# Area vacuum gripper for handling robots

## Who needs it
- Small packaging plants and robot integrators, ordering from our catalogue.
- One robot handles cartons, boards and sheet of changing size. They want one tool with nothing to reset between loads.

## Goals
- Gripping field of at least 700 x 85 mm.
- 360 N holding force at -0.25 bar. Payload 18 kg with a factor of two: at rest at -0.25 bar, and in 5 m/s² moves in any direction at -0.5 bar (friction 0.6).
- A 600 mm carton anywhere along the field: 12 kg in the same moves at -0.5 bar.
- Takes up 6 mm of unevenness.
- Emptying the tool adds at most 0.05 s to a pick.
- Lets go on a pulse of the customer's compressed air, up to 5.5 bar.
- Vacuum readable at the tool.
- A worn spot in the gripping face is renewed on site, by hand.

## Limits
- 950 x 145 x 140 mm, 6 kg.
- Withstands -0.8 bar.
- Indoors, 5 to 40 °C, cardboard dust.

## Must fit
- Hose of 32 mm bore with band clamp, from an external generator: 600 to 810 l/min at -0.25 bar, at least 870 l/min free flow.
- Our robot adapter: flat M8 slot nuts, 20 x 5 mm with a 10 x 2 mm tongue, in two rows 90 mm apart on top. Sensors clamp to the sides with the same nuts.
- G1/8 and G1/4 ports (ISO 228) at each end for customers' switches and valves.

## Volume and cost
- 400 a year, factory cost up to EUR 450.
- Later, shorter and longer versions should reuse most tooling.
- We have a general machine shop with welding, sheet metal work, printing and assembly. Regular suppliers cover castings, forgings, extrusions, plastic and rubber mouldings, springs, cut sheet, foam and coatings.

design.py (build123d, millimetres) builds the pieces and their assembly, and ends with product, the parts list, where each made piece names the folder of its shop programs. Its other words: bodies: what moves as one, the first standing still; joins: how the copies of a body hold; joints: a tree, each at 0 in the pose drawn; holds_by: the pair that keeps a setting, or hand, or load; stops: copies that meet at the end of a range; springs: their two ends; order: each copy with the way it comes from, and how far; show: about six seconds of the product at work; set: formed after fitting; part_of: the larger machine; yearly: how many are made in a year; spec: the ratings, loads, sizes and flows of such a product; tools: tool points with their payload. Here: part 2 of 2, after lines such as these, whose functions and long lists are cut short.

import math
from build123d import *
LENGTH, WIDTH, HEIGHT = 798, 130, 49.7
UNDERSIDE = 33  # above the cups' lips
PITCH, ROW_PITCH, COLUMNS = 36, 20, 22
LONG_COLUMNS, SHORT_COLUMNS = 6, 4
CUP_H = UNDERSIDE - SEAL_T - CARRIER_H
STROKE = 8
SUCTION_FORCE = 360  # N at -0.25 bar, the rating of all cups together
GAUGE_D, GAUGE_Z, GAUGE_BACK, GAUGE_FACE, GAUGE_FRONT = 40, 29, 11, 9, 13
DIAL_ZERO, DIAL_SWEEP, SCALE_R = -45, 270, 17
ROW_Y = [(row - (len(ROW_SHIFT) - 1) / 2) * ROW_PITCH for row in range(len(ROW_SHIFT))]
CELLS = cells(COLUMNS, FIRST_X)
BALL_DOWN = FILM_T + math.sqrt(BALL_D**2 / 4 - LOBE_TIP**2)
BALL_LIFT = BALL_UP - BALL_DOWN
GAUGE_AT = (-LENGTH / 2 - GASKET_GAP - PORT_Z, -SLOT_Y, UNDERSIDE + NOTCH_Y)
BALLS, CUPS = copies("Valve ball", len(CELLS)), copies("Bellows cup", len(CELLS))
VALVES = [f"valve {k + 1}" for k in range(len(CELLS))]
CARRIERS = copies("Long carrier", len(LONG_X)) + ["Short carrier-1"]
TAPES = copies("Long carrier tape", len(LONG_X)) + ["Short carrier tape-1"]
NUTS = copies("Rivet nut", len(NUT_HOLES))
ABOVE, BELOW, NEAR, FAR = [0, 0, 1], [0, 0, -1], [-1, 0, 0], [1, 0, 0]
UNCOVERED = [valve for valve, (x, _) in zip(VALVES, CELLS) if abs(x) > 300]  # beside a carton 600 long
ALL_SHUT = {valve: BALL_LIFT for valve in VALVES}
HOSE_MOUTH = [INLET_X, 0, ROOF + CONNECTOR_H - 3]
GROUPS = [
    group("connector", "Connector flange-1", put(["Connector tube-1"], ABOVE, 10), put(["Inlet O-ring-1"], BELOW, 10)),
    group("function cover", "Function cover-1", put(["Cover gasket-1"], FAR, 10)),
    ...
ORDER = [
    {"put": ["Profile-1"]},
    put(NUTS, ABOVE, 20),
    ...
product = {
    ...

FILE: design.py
    "joins": [
        # The seam carries only the hose: a side pull of 100 N at the mouth gives 65 MPa in its throat, where the heat leaves a yield of 115
        ["Connector tube-1", "Connector flange-1", "weld"],  # TIG, from below; the flange is faced and grooved afterwards
        *[[name, "Profile-1", "stake"] for name in NUTS],
        # The tapes stick by their own adhesive. Release air blows the valves clear; the film with its tapes is a wear part
        ["Film adhesive-1", "Profile-1", "glue"],
        ["Valve film-1", "Film adhesive-1", "glue"],
        *[[tape, "Valve film-1", "glue"] for tape in TAPES],
        *[[holder, tape, "glue"] for holder, tape in zip(CARRIERS, TAPES)],
        *[[name, CARRIERS[k // (LONG_COLUMNS * len(ROW_Y))], "snap"] for k, name in enumerate(CUPS)],
        ["Gauge dial-1", "Gauge case-1", "glue"],
        ["Gauge bezel-1", "Gauge case-1", "crimp"],
        ["Gauge window-1", "Gauge bezel-1", "crimp"],
    ],
    "joints": [
        # The lips stay on the load while the robot presses the gripper down: the bellows are spring, guide and stop at once.
        {"name": "stroke", "type": "slide", "on": "lips", "moves": "gripper", "at": [0, 0, CUP_H], "axis": BELOW, "range": [0, STROKE]},
        {"name": "gauge", "type": "hinge", "on": "gripper", "moves": "pointer", "at": [GAUGE_AT[0], GAUGE_AT[1] - GAUGE_FACE / 2, GAUGE_AT[2] + GAUGE_Z],
         "axis": [0, -1, 0], "range": [0, DIAL_SWEEP], "holds_by": "load"},
        # A ball also rolls and wanders 0.85 sideways in its bore
        *[{"name": valve, "type": "slide", "on": "gripper", "moves": valve, "at": [x, y, UNDERSIDE + BALL_DOWN], "axis": ABOVE, "range": [0, BALL_LIFT], "holds_by": "load"}
          for valve, (x, y) in zip(VALVES, CELLS)],
    ],
    "stops": [{"joint": valve, "at": at, "between": [name, other]} for valve, name in zip(VALVES, BALLS) for at, other in ((0, "Valve film-1"), (BALL_LIFT, "Profile-1"))],
    "springs": [{"copy": name, "from": ["lips", [x, y, 0]], "to": ["gripper", [x, y, CUP_H]]} for name, (x, y) in zip(CUPS, CELLS)],
    "order": GROUPS + ORDER,
    "show": [
        {"move": {"stroke": STROKE / 2}, "seconds": 1},  # set down on the load
        {"move": {"gauge": 0.1 * DIAL_SWEEP, **{valve: BALL_LIFT for valve in UNCOVERED}}, "seconds": 0.6},  # vacuum on: the open cells shut
        {"move": {"gauge": 0.6 * DIAL_SWEEP, "stroke": STROKE}, "seconds": 1.6},  # the vacuum draws the bellows together
        {"move": {"gauge": 0.65 * DIAL_SWEEP}, "seconds": 1},  # holding
        {"move": {"gauge": 0, "stroke": STROKE / 2, **{valve: 0 for valve in UNCOVERED}}, "seconds": 1},  # release air
        {"move": {"stroke": 0}, "seconds": 0.8},
    ],
    "part_of": "industrial robot",
    "tools": [{"on": "Profile-1", "at": [0, 0, 0], "payload_kg": 18}],
    "spec": {
        "size": [849, WIDTH, 125],  # 838 over the covers; the gauge stands out beyond them
        "grams": 5100,
        "mates": [["Function cover-1", "G1/8"], ["Function cover-1", "G1/4"], ["End cover-1", "G1/8"], ["End cover-1", "G1/4"]],
        # Both pressures are a vacuum of -0.8 bar, which presses from outside
        "loads": [{"in": "Profile-1", "bar": 0.8}, {"on": CARRIERS[0], "newtons": round(SUCTION_FORCE * LONG_COLUMNS / COLUMNS), "way": BELOW}],
        # A valve that is shut still passes its bypass's 4.4 l/min
        "flows": [{"of": "air", "bar": 0.8, "in": [*CELLS[-1], CUP_H / 2], "out": HOSE_MOUTH, "open": {**ALL_SHUT, VALVES[-1]: 0}, "shut": ALL_SHUT}],
    },
}
